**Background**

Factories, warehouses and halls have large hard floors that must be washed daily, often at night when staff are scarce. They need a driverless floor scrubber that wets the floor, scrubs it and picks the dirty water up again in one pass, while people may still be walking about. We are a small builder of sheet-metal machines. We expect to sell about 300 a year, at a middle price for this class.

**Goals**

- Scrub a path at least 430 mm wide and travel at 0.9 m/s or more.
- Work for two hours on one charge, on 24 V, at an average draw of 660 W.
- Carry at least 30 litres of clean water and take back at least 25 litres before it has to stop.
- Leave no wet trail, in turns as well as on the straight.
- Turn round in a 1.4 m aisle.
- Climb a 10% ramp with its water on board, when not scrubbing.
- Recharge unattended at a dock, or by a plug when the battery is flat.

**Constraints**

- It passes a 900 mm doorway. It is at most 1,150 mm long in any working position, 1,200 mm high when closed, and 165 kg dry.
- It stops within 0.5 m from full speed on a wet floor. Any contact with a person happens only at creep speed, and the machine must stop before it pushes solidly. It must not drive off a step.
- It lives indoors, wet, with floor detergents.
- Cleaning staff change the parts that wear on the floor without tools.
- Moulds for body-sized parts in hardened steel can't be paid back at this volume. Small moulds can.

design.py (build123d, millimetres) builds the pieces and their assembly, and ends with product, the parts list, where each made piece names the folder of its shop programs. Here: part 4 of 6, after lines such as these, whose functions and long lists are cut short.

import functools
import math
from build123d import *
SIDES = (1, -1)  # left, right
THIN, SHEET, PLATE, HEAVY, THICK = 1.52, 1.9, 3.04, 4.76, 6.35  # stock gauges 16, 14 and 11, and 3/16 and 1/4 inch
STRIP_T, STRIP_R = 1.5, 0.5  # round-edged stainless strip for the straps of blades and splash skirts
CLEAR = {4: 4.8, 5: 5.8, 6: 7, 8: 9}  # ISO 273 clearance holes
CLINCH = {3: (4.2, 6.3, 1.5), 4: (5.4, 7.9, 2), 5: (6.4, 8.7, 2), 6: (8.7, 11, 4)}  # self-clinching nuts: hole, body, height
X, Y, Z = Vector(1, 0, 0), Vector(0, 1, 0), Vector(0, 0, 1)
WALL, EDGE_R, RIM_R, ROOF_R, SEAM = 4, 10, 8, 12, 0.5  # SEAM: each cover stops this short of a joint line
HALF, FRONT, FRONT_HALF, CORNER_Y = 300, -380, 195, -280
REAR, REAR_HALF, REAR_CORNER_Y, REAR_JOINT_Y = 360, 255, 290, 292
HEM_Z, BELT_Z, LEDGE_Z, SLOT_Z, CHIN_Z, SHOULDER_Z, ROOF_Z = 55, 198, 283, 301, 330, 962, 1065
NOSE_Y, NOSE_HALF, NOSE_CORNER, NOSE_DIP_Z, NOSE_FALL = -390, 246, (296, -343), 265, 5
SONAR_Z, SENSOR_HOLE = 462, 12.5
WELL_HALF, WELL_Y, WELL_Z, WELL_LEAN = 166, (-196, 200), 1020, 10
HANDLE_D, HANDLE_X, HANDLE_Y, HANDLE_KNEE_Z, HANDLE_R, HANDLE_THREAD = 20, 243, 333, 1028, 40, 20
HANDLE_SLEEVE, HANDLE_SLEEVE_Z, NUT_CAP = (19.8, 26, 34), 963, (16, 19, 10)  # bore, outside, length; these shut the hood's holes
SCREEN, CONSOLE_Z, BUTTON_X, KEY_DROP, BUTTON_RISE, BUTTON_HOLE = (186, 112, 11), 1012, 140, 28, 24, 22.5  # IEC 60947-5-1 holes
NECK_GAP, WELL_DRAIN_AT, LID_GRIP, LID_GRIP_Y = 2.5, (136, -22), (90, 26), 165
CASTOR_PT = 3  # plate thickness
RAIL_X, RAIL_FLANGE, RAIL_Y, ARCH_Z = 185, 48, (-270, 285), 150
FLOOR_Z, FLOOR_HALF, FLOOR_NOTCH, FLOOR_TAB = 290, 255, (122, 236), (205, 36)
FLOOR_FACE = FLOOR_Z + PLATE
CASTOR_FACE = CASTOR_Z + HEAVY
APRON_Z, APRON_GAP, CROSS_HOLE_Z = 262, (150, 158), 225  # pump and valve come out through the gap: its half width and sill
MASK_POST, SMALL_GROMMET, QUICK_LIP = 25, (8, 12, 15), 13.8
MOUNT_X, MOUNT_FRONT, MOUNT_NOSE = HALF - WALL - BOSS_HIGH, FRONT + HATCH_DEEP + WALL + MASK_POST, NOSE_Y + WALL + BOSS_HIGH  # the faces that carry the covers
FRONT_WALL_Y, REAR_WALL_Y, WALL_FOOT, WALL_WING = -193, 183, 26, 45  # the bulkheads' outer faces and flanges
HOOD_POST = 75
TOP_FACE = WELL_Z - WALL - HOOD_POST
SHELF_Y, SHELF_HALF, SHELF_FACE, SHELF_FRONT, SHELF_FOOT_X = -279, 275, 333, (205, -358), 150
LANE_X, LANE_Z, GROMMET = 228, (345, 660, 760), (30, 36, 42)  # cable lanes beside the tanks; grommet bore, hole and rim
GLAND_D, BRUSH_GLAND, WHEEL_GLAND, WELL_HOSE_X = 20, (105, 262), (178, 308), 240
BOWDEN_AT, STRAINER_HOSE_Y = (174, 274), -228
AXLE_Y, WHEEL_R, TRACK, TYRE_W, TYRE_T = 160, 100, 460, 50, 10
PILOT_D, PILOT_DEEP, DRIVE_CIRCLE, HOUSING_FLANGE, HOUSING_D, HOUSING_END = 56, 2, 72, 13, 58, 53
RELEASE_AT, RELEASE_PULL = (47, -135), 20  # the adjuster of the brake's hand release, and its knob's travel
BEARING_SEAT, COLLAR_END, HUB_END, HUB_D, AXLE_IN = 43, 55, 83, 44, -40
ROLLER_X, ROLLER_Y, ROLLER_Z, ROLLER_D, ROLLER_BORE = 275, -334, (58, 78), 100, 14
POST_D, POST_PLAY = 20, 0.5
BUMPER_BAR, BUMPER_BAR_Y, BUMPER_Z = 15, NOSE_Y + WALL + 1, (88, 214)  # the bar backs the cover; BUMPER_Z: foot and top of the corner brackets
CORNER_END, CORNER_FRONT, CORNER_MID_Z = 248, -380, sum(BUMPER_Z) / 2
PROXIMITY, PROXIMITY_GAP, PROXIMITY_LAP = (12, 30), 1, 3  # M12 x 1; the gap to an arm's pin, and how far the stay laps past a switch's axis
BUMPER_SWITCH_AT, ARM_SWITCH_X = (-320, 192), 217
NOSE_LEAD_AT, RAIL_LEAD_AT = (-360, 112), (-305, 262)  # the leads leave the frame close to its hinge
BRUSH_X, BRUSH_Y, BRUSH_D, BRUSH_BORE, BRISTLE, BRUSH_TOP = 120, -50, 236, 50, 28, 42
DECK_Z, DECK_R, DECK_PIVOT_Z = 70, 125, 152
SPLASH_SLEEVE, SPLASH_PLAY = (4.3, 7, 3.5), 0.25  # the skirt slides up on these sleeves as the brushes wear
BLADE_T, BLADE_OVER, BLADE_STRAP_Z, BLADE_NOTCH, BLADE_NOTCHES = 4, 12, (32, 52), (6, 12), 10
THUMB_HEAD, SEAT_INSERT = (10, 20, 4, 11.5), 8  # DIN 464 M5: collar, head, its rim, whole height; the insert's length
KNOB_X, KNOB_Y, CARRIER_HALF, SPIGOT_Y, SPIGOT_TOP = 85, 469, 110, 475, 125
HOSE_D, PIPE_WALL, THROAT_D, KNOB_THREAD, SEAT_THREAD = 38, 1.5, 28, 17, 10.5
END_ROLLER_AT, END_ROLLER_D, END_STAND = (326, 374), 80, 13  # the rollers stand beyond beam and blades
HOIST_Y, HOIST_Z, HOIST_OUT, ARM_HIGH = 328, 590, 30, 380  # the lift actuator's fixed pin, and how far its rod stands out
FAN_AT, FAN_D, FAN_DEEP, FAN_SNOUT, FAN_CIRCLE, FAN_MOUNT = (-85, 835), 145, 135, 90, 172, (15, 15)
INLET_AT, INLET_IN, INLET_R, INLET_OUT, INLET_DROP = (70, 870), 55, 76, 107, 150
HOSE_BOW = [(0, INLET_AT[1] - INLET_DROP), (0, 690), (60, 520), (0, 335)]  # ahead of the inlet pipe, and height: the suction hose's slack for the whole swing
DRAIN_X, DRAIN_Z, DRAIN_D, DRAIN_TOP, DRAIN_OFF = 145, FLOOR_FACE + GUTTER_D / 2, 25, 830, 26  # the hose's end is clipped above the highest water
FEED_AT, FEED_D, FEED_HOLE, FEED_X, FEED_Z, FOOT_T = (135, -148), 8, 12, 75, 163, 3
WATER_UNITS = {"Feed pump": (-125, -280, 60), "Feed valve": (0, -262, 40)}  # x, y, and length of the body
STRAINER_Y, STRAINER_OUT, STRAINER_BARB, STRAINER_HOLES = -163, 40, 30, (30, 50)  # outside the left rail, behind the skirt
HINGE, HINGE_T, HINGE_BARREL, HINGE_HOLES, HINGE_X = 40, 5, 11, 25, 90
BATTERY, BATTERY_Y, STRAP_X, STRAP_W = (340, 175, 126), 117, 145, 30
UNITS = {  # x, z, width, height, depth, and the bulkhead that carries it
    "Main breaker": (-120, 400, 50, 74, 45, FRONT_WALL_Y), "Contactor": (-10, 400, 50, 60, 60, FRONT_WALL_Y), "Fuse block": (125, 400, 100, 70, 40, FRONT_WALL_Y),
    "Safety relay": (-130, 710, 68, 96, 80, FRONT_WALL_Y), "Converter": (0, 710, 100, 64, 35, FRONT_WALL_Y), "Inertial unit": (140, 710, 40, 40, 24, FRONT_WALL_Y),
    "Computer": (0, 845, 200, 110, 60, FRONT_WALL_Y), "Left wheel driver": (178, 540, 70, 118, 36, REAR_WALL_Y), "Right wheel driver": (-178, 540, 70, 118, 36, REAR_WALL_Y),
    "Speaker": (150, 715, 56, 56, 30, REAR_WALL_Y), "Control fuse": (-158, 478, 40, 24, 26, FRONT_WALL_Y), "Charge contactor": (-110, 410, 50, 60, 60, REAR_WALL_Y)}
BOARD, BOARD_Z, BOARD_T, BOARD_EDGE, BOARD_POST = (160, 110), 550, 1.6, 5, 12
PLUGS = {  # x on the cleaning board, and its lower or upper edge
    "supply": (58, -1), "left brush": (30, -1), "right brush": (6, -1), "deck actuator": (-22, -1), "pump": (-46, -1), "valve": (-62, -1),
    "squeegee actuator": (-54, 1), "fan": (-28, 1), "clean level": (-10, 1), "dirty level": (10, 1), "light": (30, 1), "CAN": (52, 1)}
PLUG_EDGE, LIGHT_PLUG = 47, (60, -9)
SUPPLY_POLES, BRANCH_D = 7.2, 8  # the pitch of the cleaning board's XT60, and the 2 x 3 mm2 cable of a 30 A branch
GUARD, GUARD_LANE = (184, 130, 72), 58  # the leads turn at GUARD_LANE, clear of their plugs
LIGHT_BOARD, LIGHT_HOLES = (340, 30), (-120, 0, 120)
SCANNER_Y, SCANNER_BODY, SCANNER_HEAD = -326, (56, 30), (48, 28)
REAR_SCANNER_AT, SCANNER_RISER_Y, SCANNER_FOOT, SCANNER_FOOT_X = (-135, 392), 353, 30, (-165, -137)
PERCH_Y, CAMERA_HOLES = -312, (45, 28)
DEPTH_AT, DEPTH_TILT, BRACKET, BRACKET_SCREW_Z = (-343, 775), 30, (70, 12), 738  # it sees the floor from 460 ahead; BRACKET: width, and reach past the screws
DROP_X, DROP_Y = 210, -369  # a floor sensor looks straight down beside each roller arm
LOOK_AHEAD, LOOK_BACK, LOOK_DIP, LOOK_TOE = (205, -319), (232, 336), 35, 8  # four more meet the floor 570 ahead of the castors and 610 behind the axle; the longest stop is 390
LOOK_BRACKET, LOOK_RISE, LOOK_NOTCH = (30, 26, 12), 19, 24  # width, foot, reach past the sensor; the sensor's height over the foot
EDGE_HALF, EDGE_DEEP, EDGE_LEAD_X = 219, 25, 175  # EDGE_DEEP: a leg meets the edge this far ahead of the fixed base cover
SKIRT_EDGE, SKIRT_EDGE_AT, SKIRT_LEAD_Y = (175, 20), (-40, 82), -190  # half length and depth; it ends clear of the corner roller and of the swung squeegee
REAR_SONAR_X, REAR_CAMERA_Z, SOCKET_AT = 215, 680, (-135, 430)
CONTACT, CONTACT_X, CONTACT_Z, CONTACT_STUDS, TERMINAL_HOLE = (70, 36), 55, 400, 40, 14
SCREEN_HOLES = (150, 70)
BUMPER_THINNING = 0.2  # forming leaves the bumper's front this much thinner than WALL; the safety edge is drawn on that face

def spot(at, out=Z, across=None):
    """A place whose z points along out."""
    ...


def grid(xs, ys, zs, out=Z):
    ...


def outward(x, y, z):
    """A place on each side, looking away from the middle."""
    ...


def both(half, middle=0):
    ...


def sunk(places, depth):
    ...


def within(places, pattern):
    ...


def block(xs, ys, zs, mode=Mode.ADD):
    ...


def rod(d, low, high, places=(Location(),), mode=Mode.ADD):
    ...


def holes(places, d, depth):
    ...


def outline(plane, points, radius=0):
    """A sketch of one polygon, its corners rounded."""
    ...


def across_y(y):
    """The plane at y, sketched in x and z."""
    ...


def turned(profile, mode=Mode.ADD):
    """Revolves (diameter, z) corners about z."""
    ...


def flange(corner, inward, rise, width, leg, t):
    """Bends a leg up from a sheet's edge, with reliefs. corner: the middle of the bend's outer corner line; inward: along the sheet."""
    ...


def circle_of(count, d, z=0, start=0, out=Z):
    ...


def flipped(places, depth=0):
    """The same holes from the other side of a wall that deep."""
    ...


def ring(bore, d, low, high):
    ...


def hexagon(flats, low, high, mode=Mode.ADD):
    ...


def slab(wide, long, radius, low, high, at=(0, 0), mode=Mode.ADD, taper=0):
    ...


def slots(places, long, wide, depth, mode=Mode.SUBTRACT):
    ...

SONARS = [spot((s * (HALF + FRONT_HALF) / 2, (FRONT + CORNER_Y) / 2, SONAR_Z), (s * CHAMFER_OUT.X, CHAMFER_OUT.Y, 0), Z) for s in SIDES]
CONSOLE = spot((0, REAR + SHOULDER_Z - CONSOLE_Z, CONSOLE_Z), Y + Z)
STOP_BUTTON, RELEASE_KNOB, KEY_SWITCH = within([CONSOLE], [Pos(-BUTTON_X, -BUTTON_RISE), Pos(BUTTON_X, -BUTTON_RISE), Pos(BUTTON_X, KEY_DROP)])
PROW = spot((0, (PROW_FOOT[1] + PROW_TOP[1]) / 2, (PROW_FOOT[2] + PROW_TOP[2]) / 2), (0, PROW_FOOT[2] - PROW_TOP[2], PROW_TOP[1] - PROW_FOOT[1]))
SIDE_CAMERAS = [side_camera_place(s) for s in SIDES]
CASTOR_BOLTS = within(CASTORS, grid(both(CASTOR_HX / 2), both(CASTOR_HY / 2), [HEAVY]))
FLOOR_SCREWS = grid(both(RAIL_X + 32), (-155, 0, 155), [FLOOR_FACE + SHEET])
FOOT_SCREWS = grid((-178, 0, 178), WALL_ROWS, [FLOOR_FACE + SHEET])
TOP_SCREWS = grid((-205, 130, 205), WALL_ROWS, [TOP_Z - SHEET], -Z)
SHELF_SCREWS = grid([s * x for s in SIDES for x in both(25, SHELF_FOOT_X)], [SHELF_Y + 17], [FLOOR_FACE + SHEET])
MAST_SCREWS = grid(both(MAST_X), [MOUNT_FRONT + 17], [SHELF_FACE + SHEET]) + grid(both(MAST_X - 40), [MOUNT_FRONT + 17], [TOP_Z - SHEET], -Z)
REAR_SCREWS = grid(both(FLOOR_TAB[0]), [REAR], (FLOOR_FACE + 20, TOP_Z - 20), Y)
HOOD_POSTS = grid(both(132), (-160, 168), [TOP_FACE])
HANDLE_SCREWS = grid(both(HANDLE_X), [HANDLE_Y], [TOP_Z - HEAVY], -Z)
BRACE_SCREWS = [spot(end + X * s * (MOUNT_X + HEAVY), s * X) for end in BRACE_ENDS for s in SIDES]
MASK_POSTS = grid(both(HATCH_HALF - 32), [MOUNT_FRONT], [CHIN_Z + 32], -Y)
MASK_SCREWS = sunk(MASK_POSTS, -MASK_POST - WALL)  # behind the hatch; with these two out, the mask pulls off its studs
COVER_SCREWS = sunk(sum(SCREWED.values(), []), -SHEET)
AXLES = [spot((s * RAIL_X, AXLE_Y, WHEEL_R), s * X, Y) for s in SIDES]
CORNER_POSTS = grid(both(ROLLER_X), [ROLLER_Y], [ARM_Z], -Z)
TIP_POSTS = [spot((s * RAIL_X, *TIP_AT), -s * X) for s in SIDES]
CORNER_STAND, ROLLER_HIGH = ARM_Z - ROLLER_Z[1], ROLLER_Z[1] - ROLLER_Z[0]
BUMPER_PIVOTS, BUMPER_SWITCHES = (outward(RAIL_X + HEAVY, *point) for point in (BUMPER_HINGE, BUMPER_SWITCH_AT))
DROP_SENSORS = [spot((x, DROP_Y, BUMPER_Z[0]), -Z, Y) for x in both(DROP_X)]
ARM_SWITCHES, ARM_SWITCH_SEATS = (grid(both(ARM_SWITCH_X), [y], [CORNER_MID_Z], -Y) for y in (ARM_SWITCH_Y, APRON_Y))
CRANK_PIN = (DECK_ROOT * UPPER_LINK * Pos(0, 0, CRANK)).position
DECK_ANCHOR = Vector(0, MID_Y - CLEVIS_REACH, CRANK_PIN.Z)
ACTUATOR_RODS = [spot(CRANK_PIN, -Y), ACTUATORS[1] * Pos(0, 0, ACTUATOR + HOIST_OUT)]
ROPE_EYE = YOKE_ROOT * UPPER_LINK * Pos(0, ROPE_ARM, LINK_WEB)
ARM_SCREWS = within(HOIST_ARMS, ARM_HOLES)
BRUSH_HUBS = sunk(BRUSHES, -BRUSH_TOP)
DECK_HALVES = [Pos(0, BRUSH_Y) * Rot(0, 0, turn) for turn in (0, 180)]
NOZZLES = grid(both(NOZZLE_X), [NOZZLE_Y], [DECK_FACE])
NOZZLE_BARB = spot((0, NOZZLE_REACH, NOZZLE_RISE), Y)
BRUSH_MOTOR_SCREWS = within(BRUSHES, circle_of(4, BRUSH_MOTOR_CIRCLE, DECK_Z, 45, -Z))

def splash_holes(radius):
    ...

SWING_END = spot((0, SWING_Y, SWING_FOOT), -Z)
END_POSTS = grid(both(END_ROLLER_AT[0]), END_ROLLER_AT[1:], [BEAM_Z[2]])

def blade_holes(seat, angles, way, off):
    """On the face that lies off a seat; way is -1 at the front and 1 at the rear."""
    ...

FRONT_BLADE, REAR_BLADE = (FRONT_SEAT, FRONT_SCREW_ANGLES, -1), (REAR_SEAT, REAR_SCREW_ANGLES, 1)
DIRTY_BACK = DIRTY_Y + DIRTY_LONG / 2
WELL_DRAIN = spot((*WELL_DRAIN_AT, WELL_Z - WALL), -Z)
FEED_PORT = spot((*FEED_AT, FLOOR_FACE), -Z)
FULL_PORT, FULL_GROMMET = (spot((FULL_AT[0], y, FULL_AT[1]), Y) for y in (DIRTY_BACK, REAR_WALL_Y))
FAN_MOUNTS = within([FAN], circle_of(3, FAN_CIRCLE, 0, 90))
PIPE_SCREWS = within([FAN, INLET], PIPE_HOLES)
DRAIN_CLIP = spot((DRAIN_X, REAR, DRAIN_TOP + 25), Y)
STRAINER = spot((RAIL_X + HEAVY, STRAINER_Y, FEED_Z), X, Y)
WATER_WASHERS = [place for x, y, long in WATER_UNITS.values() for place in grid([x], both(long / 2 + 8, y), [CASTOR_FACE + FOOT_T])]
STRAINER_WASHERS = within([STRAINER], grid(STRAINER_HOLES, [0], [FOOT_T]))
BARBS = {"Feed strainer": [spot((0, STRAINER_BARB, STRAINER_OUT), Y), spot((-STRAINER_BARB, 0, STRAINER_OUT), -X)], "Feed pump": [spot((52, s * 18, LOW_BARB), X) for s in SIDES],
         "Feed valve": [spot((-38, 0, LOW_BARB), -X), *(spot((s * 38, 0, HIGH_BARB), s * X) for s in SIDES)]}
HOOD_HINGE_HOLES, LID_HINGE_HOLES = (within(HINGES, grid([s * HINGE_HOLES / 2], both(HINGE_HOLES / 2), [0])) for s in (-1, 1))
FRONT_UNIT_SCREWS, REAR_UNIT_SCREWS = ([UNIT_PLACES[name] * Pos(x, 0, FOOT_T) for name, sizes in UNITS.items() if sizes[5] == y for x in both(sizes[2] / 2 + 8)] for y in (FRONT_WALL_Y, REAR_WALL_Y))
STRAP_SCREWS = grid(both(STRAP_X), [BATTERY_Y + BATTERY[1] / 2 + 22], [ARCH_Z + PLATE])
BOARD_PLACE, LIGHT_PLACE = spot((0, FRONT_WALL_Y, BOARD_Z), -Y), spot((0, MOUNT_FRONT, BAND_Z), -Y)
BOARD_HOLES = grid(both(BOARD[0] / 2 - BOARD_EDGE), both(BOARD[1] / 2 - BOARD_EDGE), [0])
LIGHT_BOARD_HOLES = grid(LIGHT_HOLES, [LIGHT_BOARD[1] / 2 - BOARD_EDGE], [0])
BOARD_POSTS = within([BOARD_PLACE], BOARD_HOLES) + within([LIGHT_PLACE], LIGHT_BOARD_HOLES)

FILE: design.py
GUARD_HOLES = grid(both(GUARD[0] / 2 + 12), [0], [THIN])
GUARD_SCREWS = within([BOARD_PLACE], GUARD_HOLES)
SCANNER, REAR_SCANNER = Pos(0, SCANNER_Y, SHELF_FACE), Pos(*REAR_SCANNER_AT, SHELF_FACE) * Rot(0, 0, 180)
SCANNER_SCREWS = within([SCANNER, REAR_SCANNER], grid(both(SCANNER_BODY[0] / 2 + 8), [0], [FOOT_T]))
SCANNER_FOOT_SCREWS = grid(SCANNER_FOOT_X, [SCANNER_RISER_Y - SCANNER_FOOT + 10], [FLOOR_FACE + PLATE])
LOOK_FEET = [Pos(s * LOOK_AHEAD[0], LOOK_AHEAD[1], SHELF_FACE) * Rot(0, 0, s * LOOK_TOE) for s in SIDES] + [
    Pos(s * LOOK_BACK[0], LOOK_BACK[1], FLOOR_FACE) * Rot(0, 0, 180 - s * LOOK_TOE) for s in SIDES]
LOOK_SEAT = spot((0, 0, LOOK_RISE), -Y) * Rot(LOOK_DIP, 0, 0)
LOOK_SENSORS = within(LOOK_FEET, [LOOK_SEAT])
LOOK_HOLES = [spot(across_y(REAR - WALL / 2).intersect(Axis(sensor)) + Y * WALL / 2, Y) for sensor in LOOK_SENSORS[2:]]
DEPTH_CAMERA, PROW_CAMERA = spot((0, *DEPTH_AT), -Y) * Rot(DEPTH_TILT, 0, 0), spot((0, PERCH_Y, PROW.position.Z - 5), -Y)
BRACKET_SCREWS = grid(both(CAMERA_HOLES[0] / 2), [MOUNT_FRONT], [BRACKET_SCREW_Z], -Y)
CAMERA_SCREWS = flipped([camera * Pos(x, 0) for camera, pitch in zip((DEPTH_CAMERA, PROW_CAMERA), CAMERA_HOLES) for x in both(pitch / 2)], SHEET)
PERCH_SCREWS = grid(both(14), [PERCH_Y + 18], [TOP_FACE + SHEET])
LEVEL_SENSOR = spot((-60, FRONT_WALL_Y + SHEET, 330), Y)
REAR_SONARS, REAR_CAMERA = [spot((x, REAR, SONAR_Z), Y, Z) for x in both(REAR_SONAR_X)], spot((0, REAR, REAR_CAMERA_Z), Y)
HATCH_MAGNETS = within(MASK_SCREWS, grid([0], both(16), [0]))
SAFETY_EDGE, EDGE_LEAD = grid((0, EDGE_LEAD_X), [NOSE_Y], [sum(ROLLER_Z) / 2], -Y)
SKIRT_EDGES = [spot((s * HALF, *SKIRT_EDGE_AT), s * X, Y) for s in SIDES]
SKIRT_LEADS = outward(HALF, SKIRT_LEAD_Y, SKIRT_EDGE_AT[1])
CHARGE_SOCKET = spot((SOCKET_AT[0], REAR, SOCKET_AT[1]), Y)
CONTACTS = grid(both(CONTACT_X), [REAR], [CONTACT_Z], Y)
CONTACT_HOLES = within(CONTACTS, grid(both(CONTACT_STUDS / 2), [0], [0]))
SCREEN_SCREW_HOLES = grid(both(SCREEN_HOLES[0] / 2), both(SCREEN_HOLES[1] / 2), [0])
REAR_PANEL_HOLES = [(REAR_SCREWS, 6.5), (CONTACT_HOLES + [DRAIN_CLIP], CLEAR[4]), (CONTACTS, TERMINAL_HOLE), (REAR_SONARS + [REAR_CAMERA], SENSOR_HOLE), ([CHARGE_SOCKET] + LOOK_HOLES, BUTTON_HOLE)]

HOOD_HOLES = [([STOP_BUTTON, RELEASE_KNOB, KEY_SWITCH, CONSOLE, PROW * Pos(0, -5)], BUTTON_HOLE, WALL), (within([CONSOLE], SCREEN_SCREW_HOLES) + sunk(HOOD_HINGE_HOLES, WALL), CLEAR[4], WALL),
              (sunk(LID_HINGE_HOLES, WALL), NUT_CAP[1] + 0.05, WALL + 2), (sunk(HOOD_POSTS, -HOOD_POST - WALL), 6.5, WALL), (flipped([WELL_DRAIN], WALL), FEED_HOLE + 0.2, WALL),
              (grid(both(HANDLE_X), [HANDLE_Y], [CONSOLE_Z]), HANDLE_D + 5, CONSOLE_Z - SHOULDER_Z)]


def case(wide, high, deep, fins=0, sockets=2):
    """A unit's case on a foot with two ears, with keyed sockets in its face."""
    slab(wide + 30, min(high, 40), 4, 0, FOOT_T)
    slab(wide, high, 4, 0, deep)
    holes(grid(both(wide / 2 + 8), [0], [FOOT_T]), CLEAR[4], FOOT_T)
    for k in range(fins):
        block(both(2, (k - (fins - 1) / 2) * (wide - 12) / fins), (20 - high / 2, high), (deep - 8, deep), Mode.SUBTRACT)
    for k in range(sockets):
        x, y = (k - (sockets - 1) / 2) * 16, 10 - high / 2
        extrude(outline(Plane.XY.offset(deep), [(x - 6, y - 4), (x + 6, y - 4), (x + 6, y + 2), (x + 4, y + 4), (x - 6, y + 4)]), -5, mode=Mode.SUBTRACT)


def unit(name, **details):
    with BuildPart() as piece:
        case(*UNITS[name][2:5], **details)
    return piece.part


def make_main_breaker():
    wide, high, deep = UNITS["Main breaker"][2:5]
    with BuildPart() as breaker:
        case(wide, high, deep, sockets=0)
        block(both(16), (-30, -22), (deep, deep + 12))  # lever
    return breaker.part


def make_contactor():
    return unit("Contactor")


def make_control_fuse():
    return unit("Control fuse")


def make_fuse_block():
    return unit("Fuse block", sockets=6)


def make_safety_relay():
    return unit("Safety relay")


def make_converter():
    return unit("Converter", fins=9)


def make_inertial_unit():
    return unit("Inertial unit", sockets=1)


def make_computer():
    return unit("Computer", fins=18, sockets=10)


def make_wheel_driver():
    return unit("Left wheel driver", fins=6, sockets=3)


def make_speaker():
    wide, high, deep = UNITS["Speaker"][2:5]
    with BuildPart() as speaker:
        case(wide, high, deep, sockets=0)
        turned([(0, deep), (wide - 8, deep), (14, deep - 8), (0, deep - 6)], Mode.SUBTRACT)
    return speaker.part


def make_battery():
    with BuildPart() as battery:
        slab(*BATTERY[:2], 8, 0, BATTERY[2])
        fillet(battery.edges().group_by(Axis.Z)[-1], 4)
        block((-110, -30), (0, BATTERY[1] / 2 + 14), (62, 94))  # sockets
    return battery.part


def bare_board(size, places):
    with BuildPart() as board:
        slab(*size, 3, 0, BOARD_T)
        holes(sunk(places, -BOARD_T), 3.2, BOARD_T)
    return board.part


def make_cleaning_board():
    return bare_board(BOARD, BOARD_HOLES)


def make_light_board():
    return bare_board(LIGHT_BOARD, LIGHT_BOARD_HOLES)


def make_board_guard():
    wide, high, deep = GUARD
    with BuildPart() as guard:
        block(both(wide / 2), both(high / 2), (deep - THIN, deep))
        for s in SIDES:
            flange((s * wide / 2, 0, deep), -s * X, -Z, high, deep, THIN)
            flange((s * (wide / 2 - THIN), 0, 0), Z, s * X, high, 24, THIN)
        holes(GUARD_HOLES, CLEAR[5], THIN)
        slots(grid(both(38), range(-40, 41, 20), [deep]), 56, 7, THIN)
    return guard.part


def make_lidar_base():
    with BuildPart() as base:
        case(SCANNER_BODY[0], *SCANNER_BODY, sockets=1)
    return base.part


def make_lidar_head():
    d, drop = SCANNER_HEAD
    with BuildPart() as head:
        turned([(0, 0), (d, 0), (d, -6), (d - 5, -drop), (0, -drop)])
    return head.part


def camera(wide, high, deep, pitch, lenses):
    with BuildPart() as piece:
        slab(wide, high, 10, 0, deep)
        holes(grid(lenses, [0], [deep]), 11, 2)
        holes(grid(both(pitch / 2), [0], [0], -Z), 4, 8)
    return piece.part


def make_depth_camera():
    return camera(90, 25, 30, CAMERA_HOLES[0], (-28, 0, 28))


def make_prow_camera():
    return camera(40, 28, 30, CAMERA_HOLES[1], [0])


def panel_sensor(long, wide, proud, eyes):
    """An oval face on an M12 x 1 barrel."""
    with BuildPart() as sensor:
        slots([Pos(0, 0, proud)], long, wide, proud, Mode.ADD)
        chamfer(sensor.edges().group_by(Axis.Z)[-1], 1)
        rod(12, -14, 0)
        holes(grid(eyes, [0], [proud]), wide - 7, 0.6)
    return sensor.part


def make_sonar():
    return panel_sensor(50, 24, 3, both(12))


def make_side_camera():
    return panel_sensor(54, 18, 3, [0])


def make_level_sensor():
    return panel_sensor(26, 20, 5, [0])


def make_floor_sensor():
    return panel_sensor(18, 16, 5, [0])


def contact_edge(half, foot, deep):
    with BuildPart() as edge:
        extrude(outline(Plane.YZ, [(-12, foot), (12, foot), (9, deep), (-9, deep)], 2.5), half, both=True)
    return edge.part


def make_safety_edge():
    return contact_edge(EDGE_HALF, -BUMPER_THINNING, EDGE_DEEP)


def make_skirt_edge():
    return contact_edge(SKIRT_EDGE[0], 0, SKIRT_EDGE[1])


def make_charging_contact():
    with BuildPart() as contact:
        slab(*CONTACT, 6, 0, HEAVY)
        with Locations(*grid(both(CONTACT_STUDS / 2), [0], [HEAVY])):
            CounterSinkHole(2.25, 4.5, counter_sink_angle=90)
        with Locations((0, 0, HEAVY)):  # the terminal, whose nut bears on the copper alone
            CounterSinkHole(2.75, 5.6, counter_sink_angle=90)
    return contact.part


def make_charge_socket():  # drawn with its cap on
    with BuildPart() as socket:
        turned([(0, 12), (26, 12), (28, 10), (28, 3), (32, 3), (32, 0), (22, 0), (22, -13), (19, -13), (19, -26), (0, -26)])
    return socket.part


def make_brake_release():
    with BuildPart() as body:
        turned([(8.2, 8), (27, 8), (29.5, 6), (29.5, 0), (22, 0), (22, -13), (19, -13), (19, -60), (0, -60), (0, -40), (8.2, -40)])
    return body.part


def make_brake_release_knob():
    with BuildPart() as knob:
        turned([(0, -40), (8, -40), (8, 8.5), (14, 8.5), (14, 20), (32, 24), (32, 30), (26, 33), (0, 33)])
    return knob.part


def make_touch_screen():
    wide, high, deep = SCREEN
    with BuildPart() as screen:
        slab(wide, high, 8, 0, deep)
        slab(wide - 30, high - 24, 1, deep - 0.6, deep, mode=Mode.SUBTRACT)
        rod(18, -12, 0)  # socket
        holes(flipped(SCREEN_SCREW_HOLES), 4, 7)
    return screen.part


def make_key_switch():
    with BuildPart() as switch:
        turned([(0, 11), (27, 11), (29.5, 9), (29.5, 0), (22, 0), (22, -13), (0, -13)])
        block(both(7), both(8), (-47, -13))  # contacts
        block(both(1.2), both(10), (11, 32))
    return switch.part


def make_switch_nut():
    with BuildPart() as ring_nut:
        hexagon(27, 0, 6)
        rod(22, 0, 6, mode=Mode.SUBTRACT)
    return ring_nut.part


# ---------------------------------------------------------------- fasteners

CAP_HEAD = {3: (5.5, 3, 2.5), 4: (7, 4, 3), 5: (8.5, 5, 4), 6: (10, 6, 5), 8: (13, 8, 6)}  # diameter, height, key
BUTTON_HEAD = {4: (7.6, 2.2, 2.5), 5: (9.5, 2.75, 3), 6: (10.5, 3.3, 4), 8: (14, 4.4, 5)}
FLANGED, HEAD_FLANGE = "flanged button head screw", {4: 9.4, 5: 11.8, 6: 13.6, 8: 17.8}  # ISO 7380-2
THUMB = "knurled thumb screw DIN 464"
AXLE_WASHER, HUB_WASHER, ROLLER_WASHER, SMALL_WASHER = (8.4, 30, 2.5), (5.3, 20, 1.5), (8.4, 24, 2), (4.3, 9, 0.8)  # bore, diameter, thickness
POST_ENDS = sunk(CORNER_POSTS, -CORNER_STAND - ROLLER_HIGH - POST_PLAY / 2) + sunk(END_POSTS, -END_STAND - ROLLER_HIGH - POST_PLAY / 2)
TIP_ENDS = sunk(TIP_POSTS, -END_STAND - ROLLER_HIGH - POST_PLAY / 2)
SCREWS = {  # standard, thread, length, places
    "Castor bolt": ("ISO4017", 8, 20, CASTOR_BOLTS),
    "Drive screw": ("ISO4762", 6, 25, within(AXLES, circle_of(4, DRIVE_CIRCLE, HOUSING_FLANGE, 45))),
    "Wheel bolt": ("ISO4017", 8, 16, sunk(AXLES, -HUB_END - AXLE_WASHER[2])),
    "Corner roller screw": ("ISO7380", 8, 45, sunk(POST_ENDS[:2], -ROLLER_WASHER[2])),
    "End roller screw": ("ISO7380", 8, 50, sunk(POST_ENDS[2:], -ROLLER_WASHER[2])),
    "Tip roller screw": ("ISO7380", 8, 55, sunk(TIP_ENDS, -ROLLER_WASHER[2])),
    "Swing screw": ("ISO7380", 8, 16, sunk([SWING_END], -ROLLER_WASHER[2])),
    "Brush motor screw": ("ISO4762", 6, 16, BRUSH_MOTOR_SCREWS),
    "Brush hub screw": ("ISO4762", 5, 12, flipped(BRUSH_HUBS, HUB_WASHER[2])),
    "Splash screw": ("ISO7380", 4, 16, within(DECK_HALVES, splash_holes(DECK_R + SPLASH_SLEEVE[2] + STRIP_T))),
    "Blade screw": (THUMB, 5, 12, blade_holes(*FRONT_BLADE, BLADE_T + STRIP_T) + blade_holes(*REAR_BLADE, BLADE_T + STRIP_T)),
    "Feed screw": ("ISO4762", 4, 8, sunk(WATER_WASHERS + STRAINER_WASHERS, -SMALL_WASHER[2])),
    "Strap screw": (FLANGED, 5, 12, STRAP_SCREWS),
    "Floor screw": (FLANGED, 6, 16, FLOOR_SCREWS),
    "Brace screw": (FLANGED, 6, 12, BRACE_SCREWS),
    "Foot screw": ("ISO4762", 5, 8, FOOT_SCREWS),
    "Top screw": ("ISO4762", 5, 8, TOP_SCREWS),
    "Shelf screw": ("ISO4762", 5, 8, SHELF_SCREWS),
    "Scanner screw": ("ISO4762", 5, 10, SCANNER_FOOT_SCREWS),
    "Frame screw": ("ISO4762", 4, 8, MAST_SCREWS),
    "Perch screw": ("ISO4762", 4, 8, PERCH_SCREWS),
    "Unit screw": ("ISO4762", 4, 8, FRONT_UNIT_SCREWS + REAR_UNIT_SCREWS + SCANNER_SCREWS),
    "Camera screw": ("ISO4762", 4, 8, CAMERA_SCREWS),
    "Bracket screw": ("ISO4762", 4, 8, BRACKET_SCREWS),
    "Board screw": ("ISO4762", 3, 6, sunk(BOARD_POSTS, -BOARD_POST - BOARD_T)),
    "Guard screw": (FLANGED, 4, 8, GUARD_SCREWS),
    "Fan screw": ("ISO4762", 4, 8, sunk(FAN_MOUNTS, -FAN_MOUNT[1] - FOOT_T)),
    "Pipe screw": ("ISO4762", 4, 8, PIPE_SCREWS),
    "Arm screw": ("ISO4762", 4, 8, ARM_SCREWS),
    "Cover screw": (FLANGED, 5, 12, COVER_SCREWS),
    "Mask screw": (FLANGED, 5, 12, MASK_SCREWS),
    "Handle screw": (FLANGED, 8, 25, HANDLE_SCREWS),
    "Hood screw": (FLANGED, 5, 12, sunk(HOOD_POSTS, -HOOD_POST - WALL)),
    "Rear screw": (FLANGED, 5, 12, REAR_SCREWS),
    "Screen screw": ("ISO4762", 4, 10, flipped(within([CONSOLE], SCREEN_SCREW_HOLES), WALL)),
    "Clip screw": ("ISO4762", 4, 10, flipped([DRAIN_CLIP], WALL)),
    "Contact screw": ("ISO10642", 4, 20, sunk(CONTACT_HOLES, -HEAVY)),
    "Terminal screw": ("ISO10642", 5, 20, sunk(CONTACTS, -HEAVY)),
    "Hinge screw": ("ISO10642", 4, 20, sunk(HOOD_HINGE_HOLES, -HINGE_T)),
    "Lid screw": ("ISO10642", 4, 16, sunk(LID_HINGE_HOLES, -HINGE_T))}
SCREW_KINDS = {  # all others have thread lock, which would crack ABS
    **dict.fromkeys(("Castor bolt", "Corner roller screw", "Tip roller screw", "Splash screw", "Lid screw", "Contact screw"), ""),  # these have lock nuts
    "Blade screw": "",  # turned by hand
    **dict.fromkeys(("Cover screw", "Mask screw", "Rear screw", "Screen screw", "Clip screw", "Hinge screw", "Unit screw"), " with locking patch"),
    "Hood screw": " with locking patch and a seal under its head", "Terminal screw": " brass"}
NUTS = {  # standard, thread, across flats, height, places
    "Castor nut": ("ISO7040 M8", 8, 13, 9.2, flipped(CASTOR_BOLTS, HEAVY + CASTOR_PT)),
    "Corner nut": ("ISO7040 M8", 8, 13, 9.2, flipped(CORNER_POSTS, THICK)),
    "Tip nut": ("ISO7040 M8", 8, 13, 9.2, flipped(TIP_POSTS, HEAVY)),
    "Pivot nut": ("ISO4032 M8 with thread lock", 8, 13, 6.8, flipped(BUMPER_PIVOTS, HEAVY)),
    "Eye nut": ("ISO7040 M6", 6, 10, 7, flipped([ROPE_EYE], PLATE)),
    "Nozzle nut": ("ISO4035 M8 with thread lock", 8, 13, 4, flipped(NOZZLES, HEAVY)),
    "Splash nut": ("ISO10511 M4", 4, 7, 5, flipped(within(DECK_HALVES, splash_holes(DECK_R)), SHEET + 0.05)),
    "Sensor nut": ("ISO4035 M12x1", 12, 18, 6, flipped(SONARS + SIDE_CAMERAS, WALL) + flipped([LEVEL_SENSOR], SHEET) + flipped(DROP_SENSORS, PLATE) + flipped(REAR_SONARS + [REAR_CAMERA], WALL)
                   + flipped(LOOK_SENSORS, SHEET) + flipped(BUMPER_SWITCHES, HEAVY) + flipped(ARM_SWITCH_SEATS, PLATE)),
    "Panel nut": ("ISO10511 M4", 4, 7, 5, flipped(CONTACT_HOLES, WALL + SMALL_WASHER[2])),
    "Contact nut": ("ISO4032 M5 brass", 5, 8, 4.7, flipped(CONTACTS)),
    "Terminal nut": ("ISO7040 M5", 5, 8, 6.2, flipped(CONTACTS, 4.7)),  # the lead's ring terminal lies between these two nuts and isn't drawn
    "Lid nut": ("ISO10511 M4", 4, 7, 5, flipped(LID_HINGE_HOLES, WALL))}
CLINCHED = {  # by sheet and thread: the places of its clinch nuts, on the face away from the screws
    "Left rail": {6: flipped(FLOOR_SCREWS[:3], SHEET + PLATE + HEAVY)},
    "Right rail": {6: flipped(FLOOR_SCREWS[3:], SHEET + PLATE + HEAVY)},
    "Battery tray": {5: flipped(STRAP_SCREWS, PLATE + HEAVY)},
    "Floor plate": {5: flipped(FOOT_SCREWS + SHELF_SCREWS, SHEET + PLATE) + flipped(REAR_SCREWS[::2], WALL + PLATE) + flipped(SCANNER_FOOT_SCREWS, 2 * PLATE)},
    "Slot shelf": {4: flipped(MAST_SCREWS[:2], 2 * SHEET) + flipped(SCANNER_SCREWS[:2], FOOT_T + SHEET)},
    "Scanner bracket": {4: flipped(SCANNER_SCREWS[2:], FOOT_T + PLATE)},
    "Front bulkhead": {3: flipped(BOARD_POSTS[:4], SHEET), 4: flipped(FRONT_UNIT_SCREWS, FOOT_T + SHEET) + flipped(GUARD_SCREWS, THIN + SHEET), 6: flipped(BRACE_SCREWS[:2], HEAVY + SHEET)},
    "Rear bulkhead": {4: flipped(sunk(REAR_UNIT_SCREWS, FOOT_T) + FAN_MOUNTS + sunk(PIPE_SCREWS, SHEET) + sunk(ARM_SCREWS, PLATE), SHEET), 6: flipped(BRACE_SCREWS[2:], HEAVY + SHEET)},
    "Top plate": {4: flipped(MAST_SCREWS[2:] + PERCH_SCREWS, SHEET + PLATE), 5: flipped(sunk(TOP_SCREWS, SHEET) + sunk(REAR_SCREWS[1::2], WALL) + HOOD_POSTS, PLATE)},
    "Camera bracket": {4: flipped(BRACKET_SCREWS, 2 * SHEET)},
    "Sensor frame": {3: flipped(BOARD_POSTS[4:], SHEET), 5: flipped(MASK_POSTS, SHEET)}}
CLINCH_NUTS = {d: [(sheet, place) for sheet, threads in CLINCHED.items() for place in threads.get(d, ())] for d in CLINCH}


@functools.cache
def make_screw(standard, d, long):
    with BuildPart() as screw:
        turned([(0, 0), (d, 0), (d, 0.12 * d - long), (0.76 * d, -long), (0, -long)])
        if standard == "ISO4017":
            hexagon(13, 0, 5.3)
        elif standard == "ISO10642":
            turned([(0, 0), (2.24 * d, 0), (d, -0.62 * d), (0, -0.62 * d)])
            hexagon(BUTTON_HEAD[d][2], -0.45 * d, 0, Mode.SUBTRACT)
        elif standard == THUMB:
            collar, head, rim, high = THUMB_HEAD
            turned([(0, 0), (collar, 0), (collar, high - rim), (head, high - rim), (head, high), (0, high)])
        else:
            head, high, socket = (CAP_HEAD if standard == "ISO4762" else BUTTON_HEAD)[d]
            crown = [(head, 0.9 * high), (head - 0.2 * high, high)] if standard == "ISO4762" else [(head, 0.15 * high), (0.85 * head, 0.55 * high), (0.48 * head, high)]
            turned([(0, 0), (head, 0), *crown, (0, high)])
            if standard == FLANGED:
                rod(HEAD_FLANGE[d], 0, 0.2 * d)
            hexagon(socket, 0.42 * high, high, Mode.SUBTRACT)
    return screw.part


@functools.cache
def make_nut(d, flats, high):
    with BuildPart() as nut:
        hexagon(flats, 0, high)
        rod(d, 0, high, mode=Mode.SUBTRACT)
    return nut.part


def make_clinch_nut(d):
    hole, body, high = CLINCH[d]
    with BuildPart() as nut:
        turned([(d, -0.9), (hole, -0.9), (hole, 0), (body, 0), (body, high), (d, high)])
    return nut.part


def make_washer(bore, d, t):
    return ring(bore, d, 0, t)


def standoff(d, flats, long):
    with BuildPart() as post:
        hexagon(flats, 0, long)
        rod(d, -6, 0)
        holes([Pos(0, 0, long)], d, 2.4 * d)
    return post.part


def make_board_standoff():
    return standoff(3, 5.5, BOARD_POST)


def make_mask_standoff():
    return standoff(5, 10, MASK_POST)


def make_hood_standoff():
    return standoff(5, 10, HOOD_POST)


# ---------------------------------------------------------------- harness and hoses

def run(d, *corners, finish="black rubber", last=("frame",)):
    """A cable along straight stretches with rounded corners; its last corners ride on the bodies named in last."""
    points = [Vector(corner) for corner in corners]
    bodies = ["frame"] * (len(points) - len(last)) + list(last)
    ways = [(b - a).normalized() for a, b in zip(points, points[1:])]
    through = [[bodies[0], points[0], ways[0]]]
    for body, point, before, after in zip(bodies[1:], points[1:], ways, ways[1:]):
        ease = 3.1 * d * math.tan(math.radians(before.get_angle(after) / 2))
        through += [[body, point - before * ease, before], [body, point + after * ease, after]][ease < 1:]
    return {"d": d, "finish": finish, "through": through + [[bodies[-1], points[-1], ways[-1]]]}


def plug(name, across, y):
    """A socket in a unit's face, and the corner straight out from it at y."""
    _, z, _, high, deep, wall = UNITS[name]
    x, way = UNITS[name][0] + across, math.copysign(1, wall)
    z += way * (high / 2 - 10)
    return [(x, wall + way * (deep - 4), z), (x, y, z)]


def into(name, across, y):
    return plug(name, across, y)[::-1]


def lane(side, row, dx, dz, front, rear):
    """Beside the tanks, from the front bay to the rear bay."""
    return [(side * LANE_X + dx, y, LANE_Z[row] + dz) for y in (front, rear)]


def board_plug(name, across=0):
    """Out of the guard's open top or bottom."""
    x, edge = PLUGS[name]
    return [(x + across, FRONT_WALL_Y - out, BOARD_Z + edge * up) for out, up in ((BOARD_POST + BOARD_T, PLUG_EDGE), (GUARD_LANE, PLUG_EDGE), (GUARD_LANE, 85))]


def down_through_floor(side, dx, dy):
    return [(side * 60 + dx, -247 + dy, z) for z in (435, 266)]


def behind(place, depth, more=25):
    return [(place * Pos(0, 0, -depth - extra)).position for extra in (more, 0)]


def relay(edge, dx, y, z):
    """A terminal in the safety relay's lower or upper face, and the corner straight out from it at z."""
    x, middle, _, high = UNITS["Safety relay"][:4]
    return [(x + dx, y, middle + edge * high / 2), (x + dx, y, z)]


def to_nose(side, k):
    """The k-th lead of one side: from the safety relay down through the floor plate, and outward to the rail."""
    x, y, z = side * 52, -253 + 4 * k, FLOOR_Z - 14
    return [*relay(-1, 4 * side - 8, y - 16, 455 - 4 * side), (x, y, 435), (x, y, z), (side * (160 + 4 * k), y, z)]


def to_bumper(side, k):
    """On through the rail beside the bumper's hinge, and down behind a corner bracket to its grommet; the last three corners ride on the bumper."""
    (y, z), low, off = RAIL_LEAD_AT, NOSE_LEAD_AT[1], (X * 1.9).rotate(Axis.Z, 120 * k)
    drop = side * (238 + 4 * k)
    return [*to_nose(side, k), *((x, y + off.X, z + off.Y) for x in (side * (160 + 4 * k), drop)), (drop, y - 6, BUMPER_Z[1]), (drop, y - 6, low), (side * DROP_X, y - 6, low)]


def feed_loop(side, nozzle):
    """From the valve through its grommet, and in a half circle down to the nozzle; it rolls as the deck lifts, on a radius of 40 or more."""
    mouth, valve_y = (nozzle * NOZZLE_BARB).position, WATER_UNITS["Feed valve"][1]
    top = Vector(side * FEED_X, mouth.Y, CROSS_HOLE_Z)
    hose, fall = run(11, *((side * x, valve_y, CROSS_HOLE_Z) for x in (38, FEED_X)), top, finish="clear"), mouth - top
    hose["through"] += [["deck", top + (fall + Y * fall.length) / 2, fall.normalized()], ["deck", mouth, -Y]]
    return hose

def harness():
    """Each lead ends in a keyed plug or a ring terminal. Hoses are drawn up to their spigots' mouths, the wide ones at their bore"""
    red, clear, grey = {"finish": "red plastic"}, {"finish": "clear"}, {"finish": "dark grey plastic"}
    deck = {"last": ("deck", "deck")}
    battery_back, battery_z = BATTERY_Y + BATTERY[1] / 2 + 14, ARCH_Z + 78
    battery = lambda x, y, z: [(x, battery_back, battery_z), (x, y, battery_z), (x, y, z)]
    scanner_z = SHELF_FACE + SCANNER_BODY[1] + 13
    scanner_lead = lambda x, y, deep: behind(REAR_SCANNER * spot((x, y, SCANNER_BODY[1]), -Z), -deep, 13 + deep)
    drivers = ((1, "Left wheel driver"), (-1, "Right wheel driver"))
    return [
        run(7, *battery(-100, 246, 338), *lane(-1, 0, 0, -7, -222, 246)[::-1], (-130, -222, 338), (-130, -222, 363), **red),  # battery plus to breaker
        run(7, *battery(-84, 256, 352), *lane(-1, 0, 0, 7, -226, 256)[::-1], (-170, -226, 322), (90, -226, 322), (90, -226, 365)),  # battery minus to the fuse block's bar
        run(7, (-120, -215, 437), (-120, -215, 464), (-22, -215, 464), (-22, -215, 430), **red),  # breaker to contactor
        run(7, *plug("Contactor", 8, -285), *into("Fuse block", -40, -285), **red),  # contactor to fuse block
        run(6, *battery(-44, 258, 330), (-118, 264, 380), *into("Charge contactor", -8, 264), **red),  # charging from the dock
        run(6, *plug("Charge contactor", 8, 264), *behind(CONTACTS[1], 15, 81), **red),
        run(6, *battery(-36, 268, 350), (22, 318, CONTACT_Z - 20), *behind(CONTACTS[0], 15, 22)),
        run(8, *battery(-64, 268, 310), (-100, 268, 320), (SOCKET_AT[0], 275, 335), *behind(CHARGE_SOCKET, 26, 55)),  # both poles from the socket, for a charger that is plugged in by hand
        run(3, *relay(-1, -30, -244, 600), *lane(-1, 0, 8, 5, -244, 228), (-146, 290, 400), *behind(CHARGE_SOCKET * Pos(-7, 0), 26, 30)),  # the socket's plug contact
        run(3, *battery(-54, 246, 320), (-110, 213, 355), (-110, 213, 380)),  # the charge contactor's coil
        run(3, *battery(-74, 246, 308), (-178, 201, 325), (-178, 201, 481)),  # the battery's CAN
        run(4, (-142, -208, 437), (-142, -208, 466), **red),  # breaker, control fuse, converter
        run(4, (-150, -208, 490), (-150, -208, 620), (-60, -222, 660), (-40, -255, 688), *into("Converter", -8, -255), **red),
        run(4, (150, -208, 435), (150, -208, 640), (30, -208, 640), (30, -208, 678)),  # the converter's minus
        run(4, *plug("Converter", 8, -280), *into("Computer", -8, -280)),
        run(6, (104, -215, 435), (104, -215, 462), *board_plug("supply", SUPPLY_POLES / 2)[::-1], **red),  # fuse block to cleaning board, 6 mm2
        run(6, (90, -215, 435), (90, -215, 462), *board_plug("supply", -SUPPLY_POLES / 2)[::-1]),  # its minus, to the fuse block's bar
        *(run(BRANCH_D, *plug("Fuse block", 24 + 16 * s, -300 + 8 * s), (s * 205, -300 + 8 * s, 470), *lane(s, 1, 0, -7, -300 + 8 * s, 250), *into(name, s * 16, 250)) for s, name in drivers),  # driver supplies, both poles
        *(run(3, *plug("Computer", s * 24, -290), *lane(s, 1, -8, 2, -290, 244), *into(name, 0, 244)) for s, name in drivers),  # CAN
        *(run(8, *plug(name, -s * 16, 262), (s * 162, 262, 470), *((s * WHEEL_GLAND[0], WHEEL_GLAND[1], z) for z in (400, 230)), (s * WHEEL_GLAND[0], 272, WHEEL_R + 16),
              (s * 108, 272, WHEEL_R), (s * 108, AXLE_Y + 50, WHEEL_R)) for s, name in drivers),  # motor, brake and encoder
        run(BRANCH_D, *plug("Fuse block", -24, -320), (-190, -320, 500), *lane(-1, 2, 0, -8, -290, 290), (FAN_AT[0], 290, 752), (FAN_AT[0], 290, FAN_AT[1] - 50)),  # fan, both poles
        run(3, *board_plug("fan"), (-90, -285, 650), *lane(-1, 1, 0, 8, -285, 304), (FAN_AT[0], 304, 700), (FAN_AT[0], 304, FAN_AT[1] - 50)),  # fan's speed signal
        *(run(6, *board_plug(f"{hand} brush"), (s * 66, -247, 435), (s * 66, -247, BRUSH_GLAND[1]), *((s * BRUSH_GLAND[0], y, BRUSH_GLAND[1]) for y in (-247, -160)),
              (s * 112, -135, 198), (s * 116, BRUSH_Y - 50, 198), **deck) for s, hand in zip(SIDES, ("left", "right"))),  # brush motors
        run(4, *board_plug("deck actuator"), *down_through_floor(-1, 4, 6), (-72, -222, 235), (-72, -150, 235), (-38, -125, CRANK_PIN.Z), (-38, DECK_ANCHOR.Y - 100, CRANK_PIN.Z), last=("deck actuator",)),
        run(4, *board_plug("pump"), *down_through_floor(-1, 0, -8), (-125, -280, 266), (-125, -280, CASTOR_FACE + 112)),  # pump
        run(3, *board_plug("valve"), (-52, -250, 435), (-52, -250, 252), (-16, -262, 252)),  # valve
        run(4, *board_plug("squeegee actuator"), *lane(-1, 1, 8, 2, -240, HOIST_Y), (-150, HOIST_Y, 455), (-38, HOIST_Y, 455), (-38, HOIST_Y, HOIST_Z - 100)),  # squeegee actuator
        run(3, *board_plug("CAN"), (70, -290, 680), *into("Computer", 8, -290)),  # CAN to the cleaning board
        run(3, *board_plug("clean level"), (-105, -262, 640), (-105, -262, 460), (-60, -262, 400), *behind(LEVEL_SENSOR, 14)),
        run(3, *board_plug("dirty level"), (-90, -292, 642), *lane(-1, 1, -8, -6, -292, 212), *behind(FULL_PORT, -9, -29)),  # float switch
        run(3, *board_plug("light"), (60, -300, 660), (60, -366, 680), *behind(LIGHT_PLACE * spot((*LIGHT_PLUG, BOARD_POST + BOARD_T), -Z), 0, 12)),  # light board
        run(4, *plug("Computer", -40, -315), (0, -315, 420), (0, SCANNER_Y - 18, 395), (0, SCANNER_Y - 18, SHELF_FACE + SCANNER_BODY[1] - 4)),  # lidar
        run(4, (-100, -236, 850), (-200, -236, 850), (-200, -236, 420), *lane(-1, 0, -9, 0, -236, 250), (-150, 330, scanner_z), *scanner_lead(0, -18, 4)),  # rear lidar
        run(3, *plug("Computer", 40, -285), *behind(DEPTH_CAMERA, 0)),
        run(3, (80, -235, 900), (80, -245, 975), *behind(PROW_CAMERA, 0)),
        run(3, *plug("Computer", 56, -275), *into("Inertial unit", 0, -275)),
        *(run(3, *plug("Computer", s * 72, -305), (s * 215, -305, 640), *behind(sonar, 14)) for s, sonar in zip(SIDES, SONARS)),
        *(run(3, (s * 100, -225, 830), (s * LANE_X, -225, 830), *lane(s, 2, 0, 8, -225, 255), (s * 235, 255, 845), (s * 269, 250, 845), *behind(eye, 14, 14)) for s, eye in zip(SIDES, SIDE_CAMERAS)),
        run(5, (100, -240, 810), (190, -240, 810), *lane(1, 2, -7, -2, -240, 250), (120, 250, 900), (120, 250, 965), *behind(CONSOLE, 12, 40)),  # screen
        run(3, (100, -220, 800), (200, -220, 800), *lane(1, 2, 0, -9, -220, 204), (200, 204, 735), (178, 204, 735)),  # speaker
        run(3, *plug("Computer", -56, -283), (-185, -283, 790), *lane(-1, 2, -8, 0, -283, 322), (-110, 322, REAR_CAMERA_Z), *behind(REAR_CAMERA, 14, 24)),
        *(run(3, (s * 100, -210, 815), (s * 190, -210, 815), (s * 190, -210, 690), *lane(s, 1, 8, -6, -210, 315), *behind(sonar, 14)) for s, sonar in zip(SIDES, REAR_SONARS)),
        run(4, *plug("Safety relay", -8, -300), *lane(-1, 2, 8, 0, -300, 262), (-185, 262, 900), *behind(STOP_BUTTON, 47)),  # stop button, both channels
        run(3, (-168, -208, 490), (-168, -208, 776), (185, -208, 776), *lane(1, 2, 0, 0, -208, 274), (178, 274, 900), *behind(KEY_SWITCH * Pos(0, 5), 47), **red),  # 24 V from the control fuse to the key
        run(3, *relay(1, 14, -220, 780), (185, -220, 780), *lane(1, 2, -7, 6, -220, 268), (171, 268, 900), *behind(KEY_SWITCH * Pos(0, -5), 47), **red),  # the key's 24 V and reset to the safety relay
        run(3, *relay(-1, 18, -202, 630), (165, -202, 630), (165, -202, 435)),  # the safety relay's minus
        run(3, (30, -210, 742), (30, -210, 770), (150, -230, 770), *lane(1, 2, 7, -2, -230, 262), (185, 262, 900), *behind(KEY_SWITCH, 47)),  # the key wakes the converter
        run(3, *plug("Safety relay", 8, -296), *into("Contactor", -8, -296)),  # coil
        run(3, *relay(-1, 8, -240, 476), (-2, -240, 476), (-2, -240, 430)),  # the contactor's mirror contact
        run(3, *relay(-1, 18, -216, 646), (170, -216, 646), *lane(1, 1, 0, 8, -216, 201), (178, 201, 650), (178, 201, 599)),  # safe torque off, both channels, to each driver
        run(3, *relay(-1, -16, -222, 640), (-190, -222, 640), *lane(-1, 1, 0, 1, -222, 201), (-178, 201, 650), (-178, 201, 599)),
        run(3, *relay(-1, 0, -268, 620), (-20, -312, 450), (-16, SCANNER_Y + 10, 410), (-16, SCANNER_Y + 10, SHELF_FACE + SCANNER_BODY[1])),  # the lidar's protective field
        run(3, *relay(-1, -30, -252, 600), *lane(-1, 0, 9, -3, -252, 236), (-142, 326, scanner_z), *scanner_lead(-16, 10, 0)),  # and the rear lidar's
        run(3, *relay(1, 26, -245, 772), (-80, -245, 772), (-80, -245, 790)),  # CAN: state and restart request, between safety relay and computer
        *(run(4, *relay(-1, 26 * s, -209, 636), (s * 190, -209, 636), *lane(s, 1, -7 * s, 9, -209, 210), (s * 195, 210, 640), (s * 195, 210, 599)) for s in SIDES),  # stop request to each driver, and its encoder's signals back
        run(3, *relay(1, 4, -230, 784), (185, -230, 784), *lane(1, 2, 7, 6, -230, 236), (165, 236, 900), *behind(RELEASE_KNOB * Pos(0, 6), 60, 16)),  # the brake release's switch
        run(3, *to_bumper(1, 2), *((x, *NOSE_LEAD_AT) for x in (DROP_X, EDGE_LEAD_X)), *behind(EDGE_LEAD, 0, NOSE_LEAD_AT[0] - NOSE_Y), last=["bumper"] * 7),  # safety edge; it unplugs behind the cover
        *(run(3, *relay(1, 18 * s, -262, 772), *((s * 266, y, z) for y, z in ((-262, 772), (-262, 205), (SKIRT_LEAD_Y, 205))), *behind(lead, 0, 34)) for s, lead in zip(SIDES, SKIRT_LEADS)),  # the skirts' safety edges; they unplug behind the skirts
        *(run(3, *to_nose(s, 3)[:-1], (s * 146, -241, FLOOR_Z - 14), (s * 146, BUMPER_SWITCH_AT[0], APRON_Z), *behind(switch, PROXIMITY[1], 12)) for s, switch in zip(SIDES, BUMPER_SWITCHES)),  # bumper switches
        *(run(3, *to_bumper(s, 0)[:-2], (s * 238, -311, CORNER_MID_Z), *behind(switch, PROXIMITY[1], 18), last=["bumper"] * 4) for s, switch in zip(SIDES, ARM_SWITCHES)),  # roller switches
        *(run(3, *to_bumper(s, 1), *behind(sensor, 14, 10), last=["bumper"] * 5) for s, sensor in zip(SIDES, DROP_SENSORS)),  # floor sensors: down, ahead and back
        *(run(3, *relay(-1, 26 * s, -270, 626), (s * 196, -270, 626), (s * 196, -270, 420), *behind(sensor, 14, 20)) for s, sensor in zip(SIDES, LOOK_SENSORS)),
        *(run(3, *relay(-1, 26 * s, -230, 622), (s * 208, -230, 622), *lane(s, 0, -7, -7, -230, 270), *behind(sensor, 14, 20)) for s, sensor in zip(SIDES, LOOK_SENSORS[2:])),
        *(run(5, *behind(RELEASE_KNOB * Pos(4 * s, -2), 60, 28)[::-1], *way, (s * 195, 280, 420), *((s * BOWDEN_AT[0], BOWDEN_AT[1], z) for z in (330, 150)), (s * BOWDEN_AT[0], 246, 110), (s * 135, 226, 84),
              *behind(axle * spot((0, 0, RELEASE_AT[1]), -X), RELEASE_AT[0], 17))
          for s, axle, way in zip(SIDES, AXLES, ([(200, 284, 860)], [(192, 290, 860), (150, 335, 730), (-195, 335, 705)]))),  # Bowden cables, from the release knob to both brakes
        run(11, *behind(FEED_PORT, -30, -35)[::-1], *behind(STRAINER * BARBS["Feed strainer"][0], 0, -35), **clear),  # feed hoses: tank, strainer, pump, valve, nozzles
        run(11, *((RAIL_X + HEAVY + STRAINER_OUT, y, FEED_Z) for y in (STRAINER_Y - STRAINER_BARB, STRAINER_HOSE_Y)), (140, STRAINER_HOSE_Y, FEED_Z), (70, -298, FEED_Z), (-73, -298, FEED_Z), **clear),
        run(11, (-73, -262, FEED_Z), (-38, -262, FEED_Z), **clear),
        *map(feed_loop, SIDES, NOZZLES),
        run(11, *((*WELL_DRAIN_AT, z) for z in (WELL_Z - WALL - 30, TOP_FACE + 10)),
            *((x, WELL_DRAIN_AT[1], z) for x, z in ((WELL_HOSE_X, TOP_FACE + 10), (WELL_HOSE_X, 860), (248, 780), (248, 470), (266, 340), (266, 130))), **clear),  # spilt water, from the well to the floor
        run(HOSE_D, *((INLET_AT[0], REAR_WALL_Y + INLET_OUT - ahead, z) for ahead, z in HOSE_BOW), (0, SPIGOT_Y, SPIGOT_TOP + 60), (0, SPIGOT_Y, SPIGOT_TOP), last=("squeegee roll", "squeegee roll"), **grey),  # suction; its cuff pulls off the squeegee by hand
        run(HOSE_D, *((FAN_AT[0] - 50, REAR_WALL_Y + 52, FAN_AT[1] - drop) for drop in (100, 135)), (-88, 300, 570), (-88, 300, 200), **grey),  # exhaust, open toward the floor
        run(DRAIN_D, (DRAIN_X, DIRTY_BACK + 30, DRAIN_Z), (DRAIN_X, REAR + DRAIN_OFF, DRAIN_Z), (DRAIN_X, REAR + DRAIN_OFF, DRAIN_TOP + 38)),
        run(2, (ACTUATOR_RODS[1]).position, (ROPE_EYE * Pos(0, 0, 21)).position, finish="stainless steel", last=("squeegee lift", "squeegee upper link"))]  # lift rope; at work the actuator pays out 20 more, so that the squeegee swings freely


def at(places, piece):
    return [place * piece for place in places]


def screws(name):
    return at(SCREWS[name][3], make_screw(*SCREWS[name][:3]))


def nuts(name):
    return at(NUTS[name][4], make_nut(*NUTS[name][1:4]))


def some(name, *numbers):
    return [f"{name}-{n}" for n in numbers]


def span(name, first, last):
    return some(name, *range(first, last + 1))


def put(copies, way=Z, travel=60):
    return {"put": [copies] if isinstance(copies, str) else copies, "from": way, "travel": travel}


def fit(name, places=None, numbers=None, travel=None):
    """Steps that put copies in along their own axes, one for each direction."""
    places, ways = places or (SCREWS | NUTS)[name][-1], {}
    for n in numbers or range(1, len(places) + 1):
        ways.setdefault(tuple(round(v, 4) + 0.0 for v in Plane(places[n - 1]).z_dir), []).append(f"{name}-{n}")
    return [put(copies, way, travel or (SCREWS[name][2] + 2 if name in SCREWS else 30)) for way, copies in ways.items()]


def group(name, first, *steps):
    return {"group": name, "steps": [{"put": [first] if isinstance(first, str) else first}, *steps]}


def clinched(sheet, *steps):
    """Builds a sheet aside, its clinch nuts first."""
    pressed = [step for d in CLINCHED[sheet] for step in fit(f"Clinch nut M{d}", [place for _, place in CLINCH_NUTS[d]], [n for n, (host, _) in enumerate(CLINCH_NUTS[d], 1) if host == sheet], 4)]
    return group(sheet, f"{sheet}-1", *pressed, *steps)


def clinch_nuts(d):
    return at([place for _, place in CLINCH_NUTS[d]], make_clinch_nut(d))
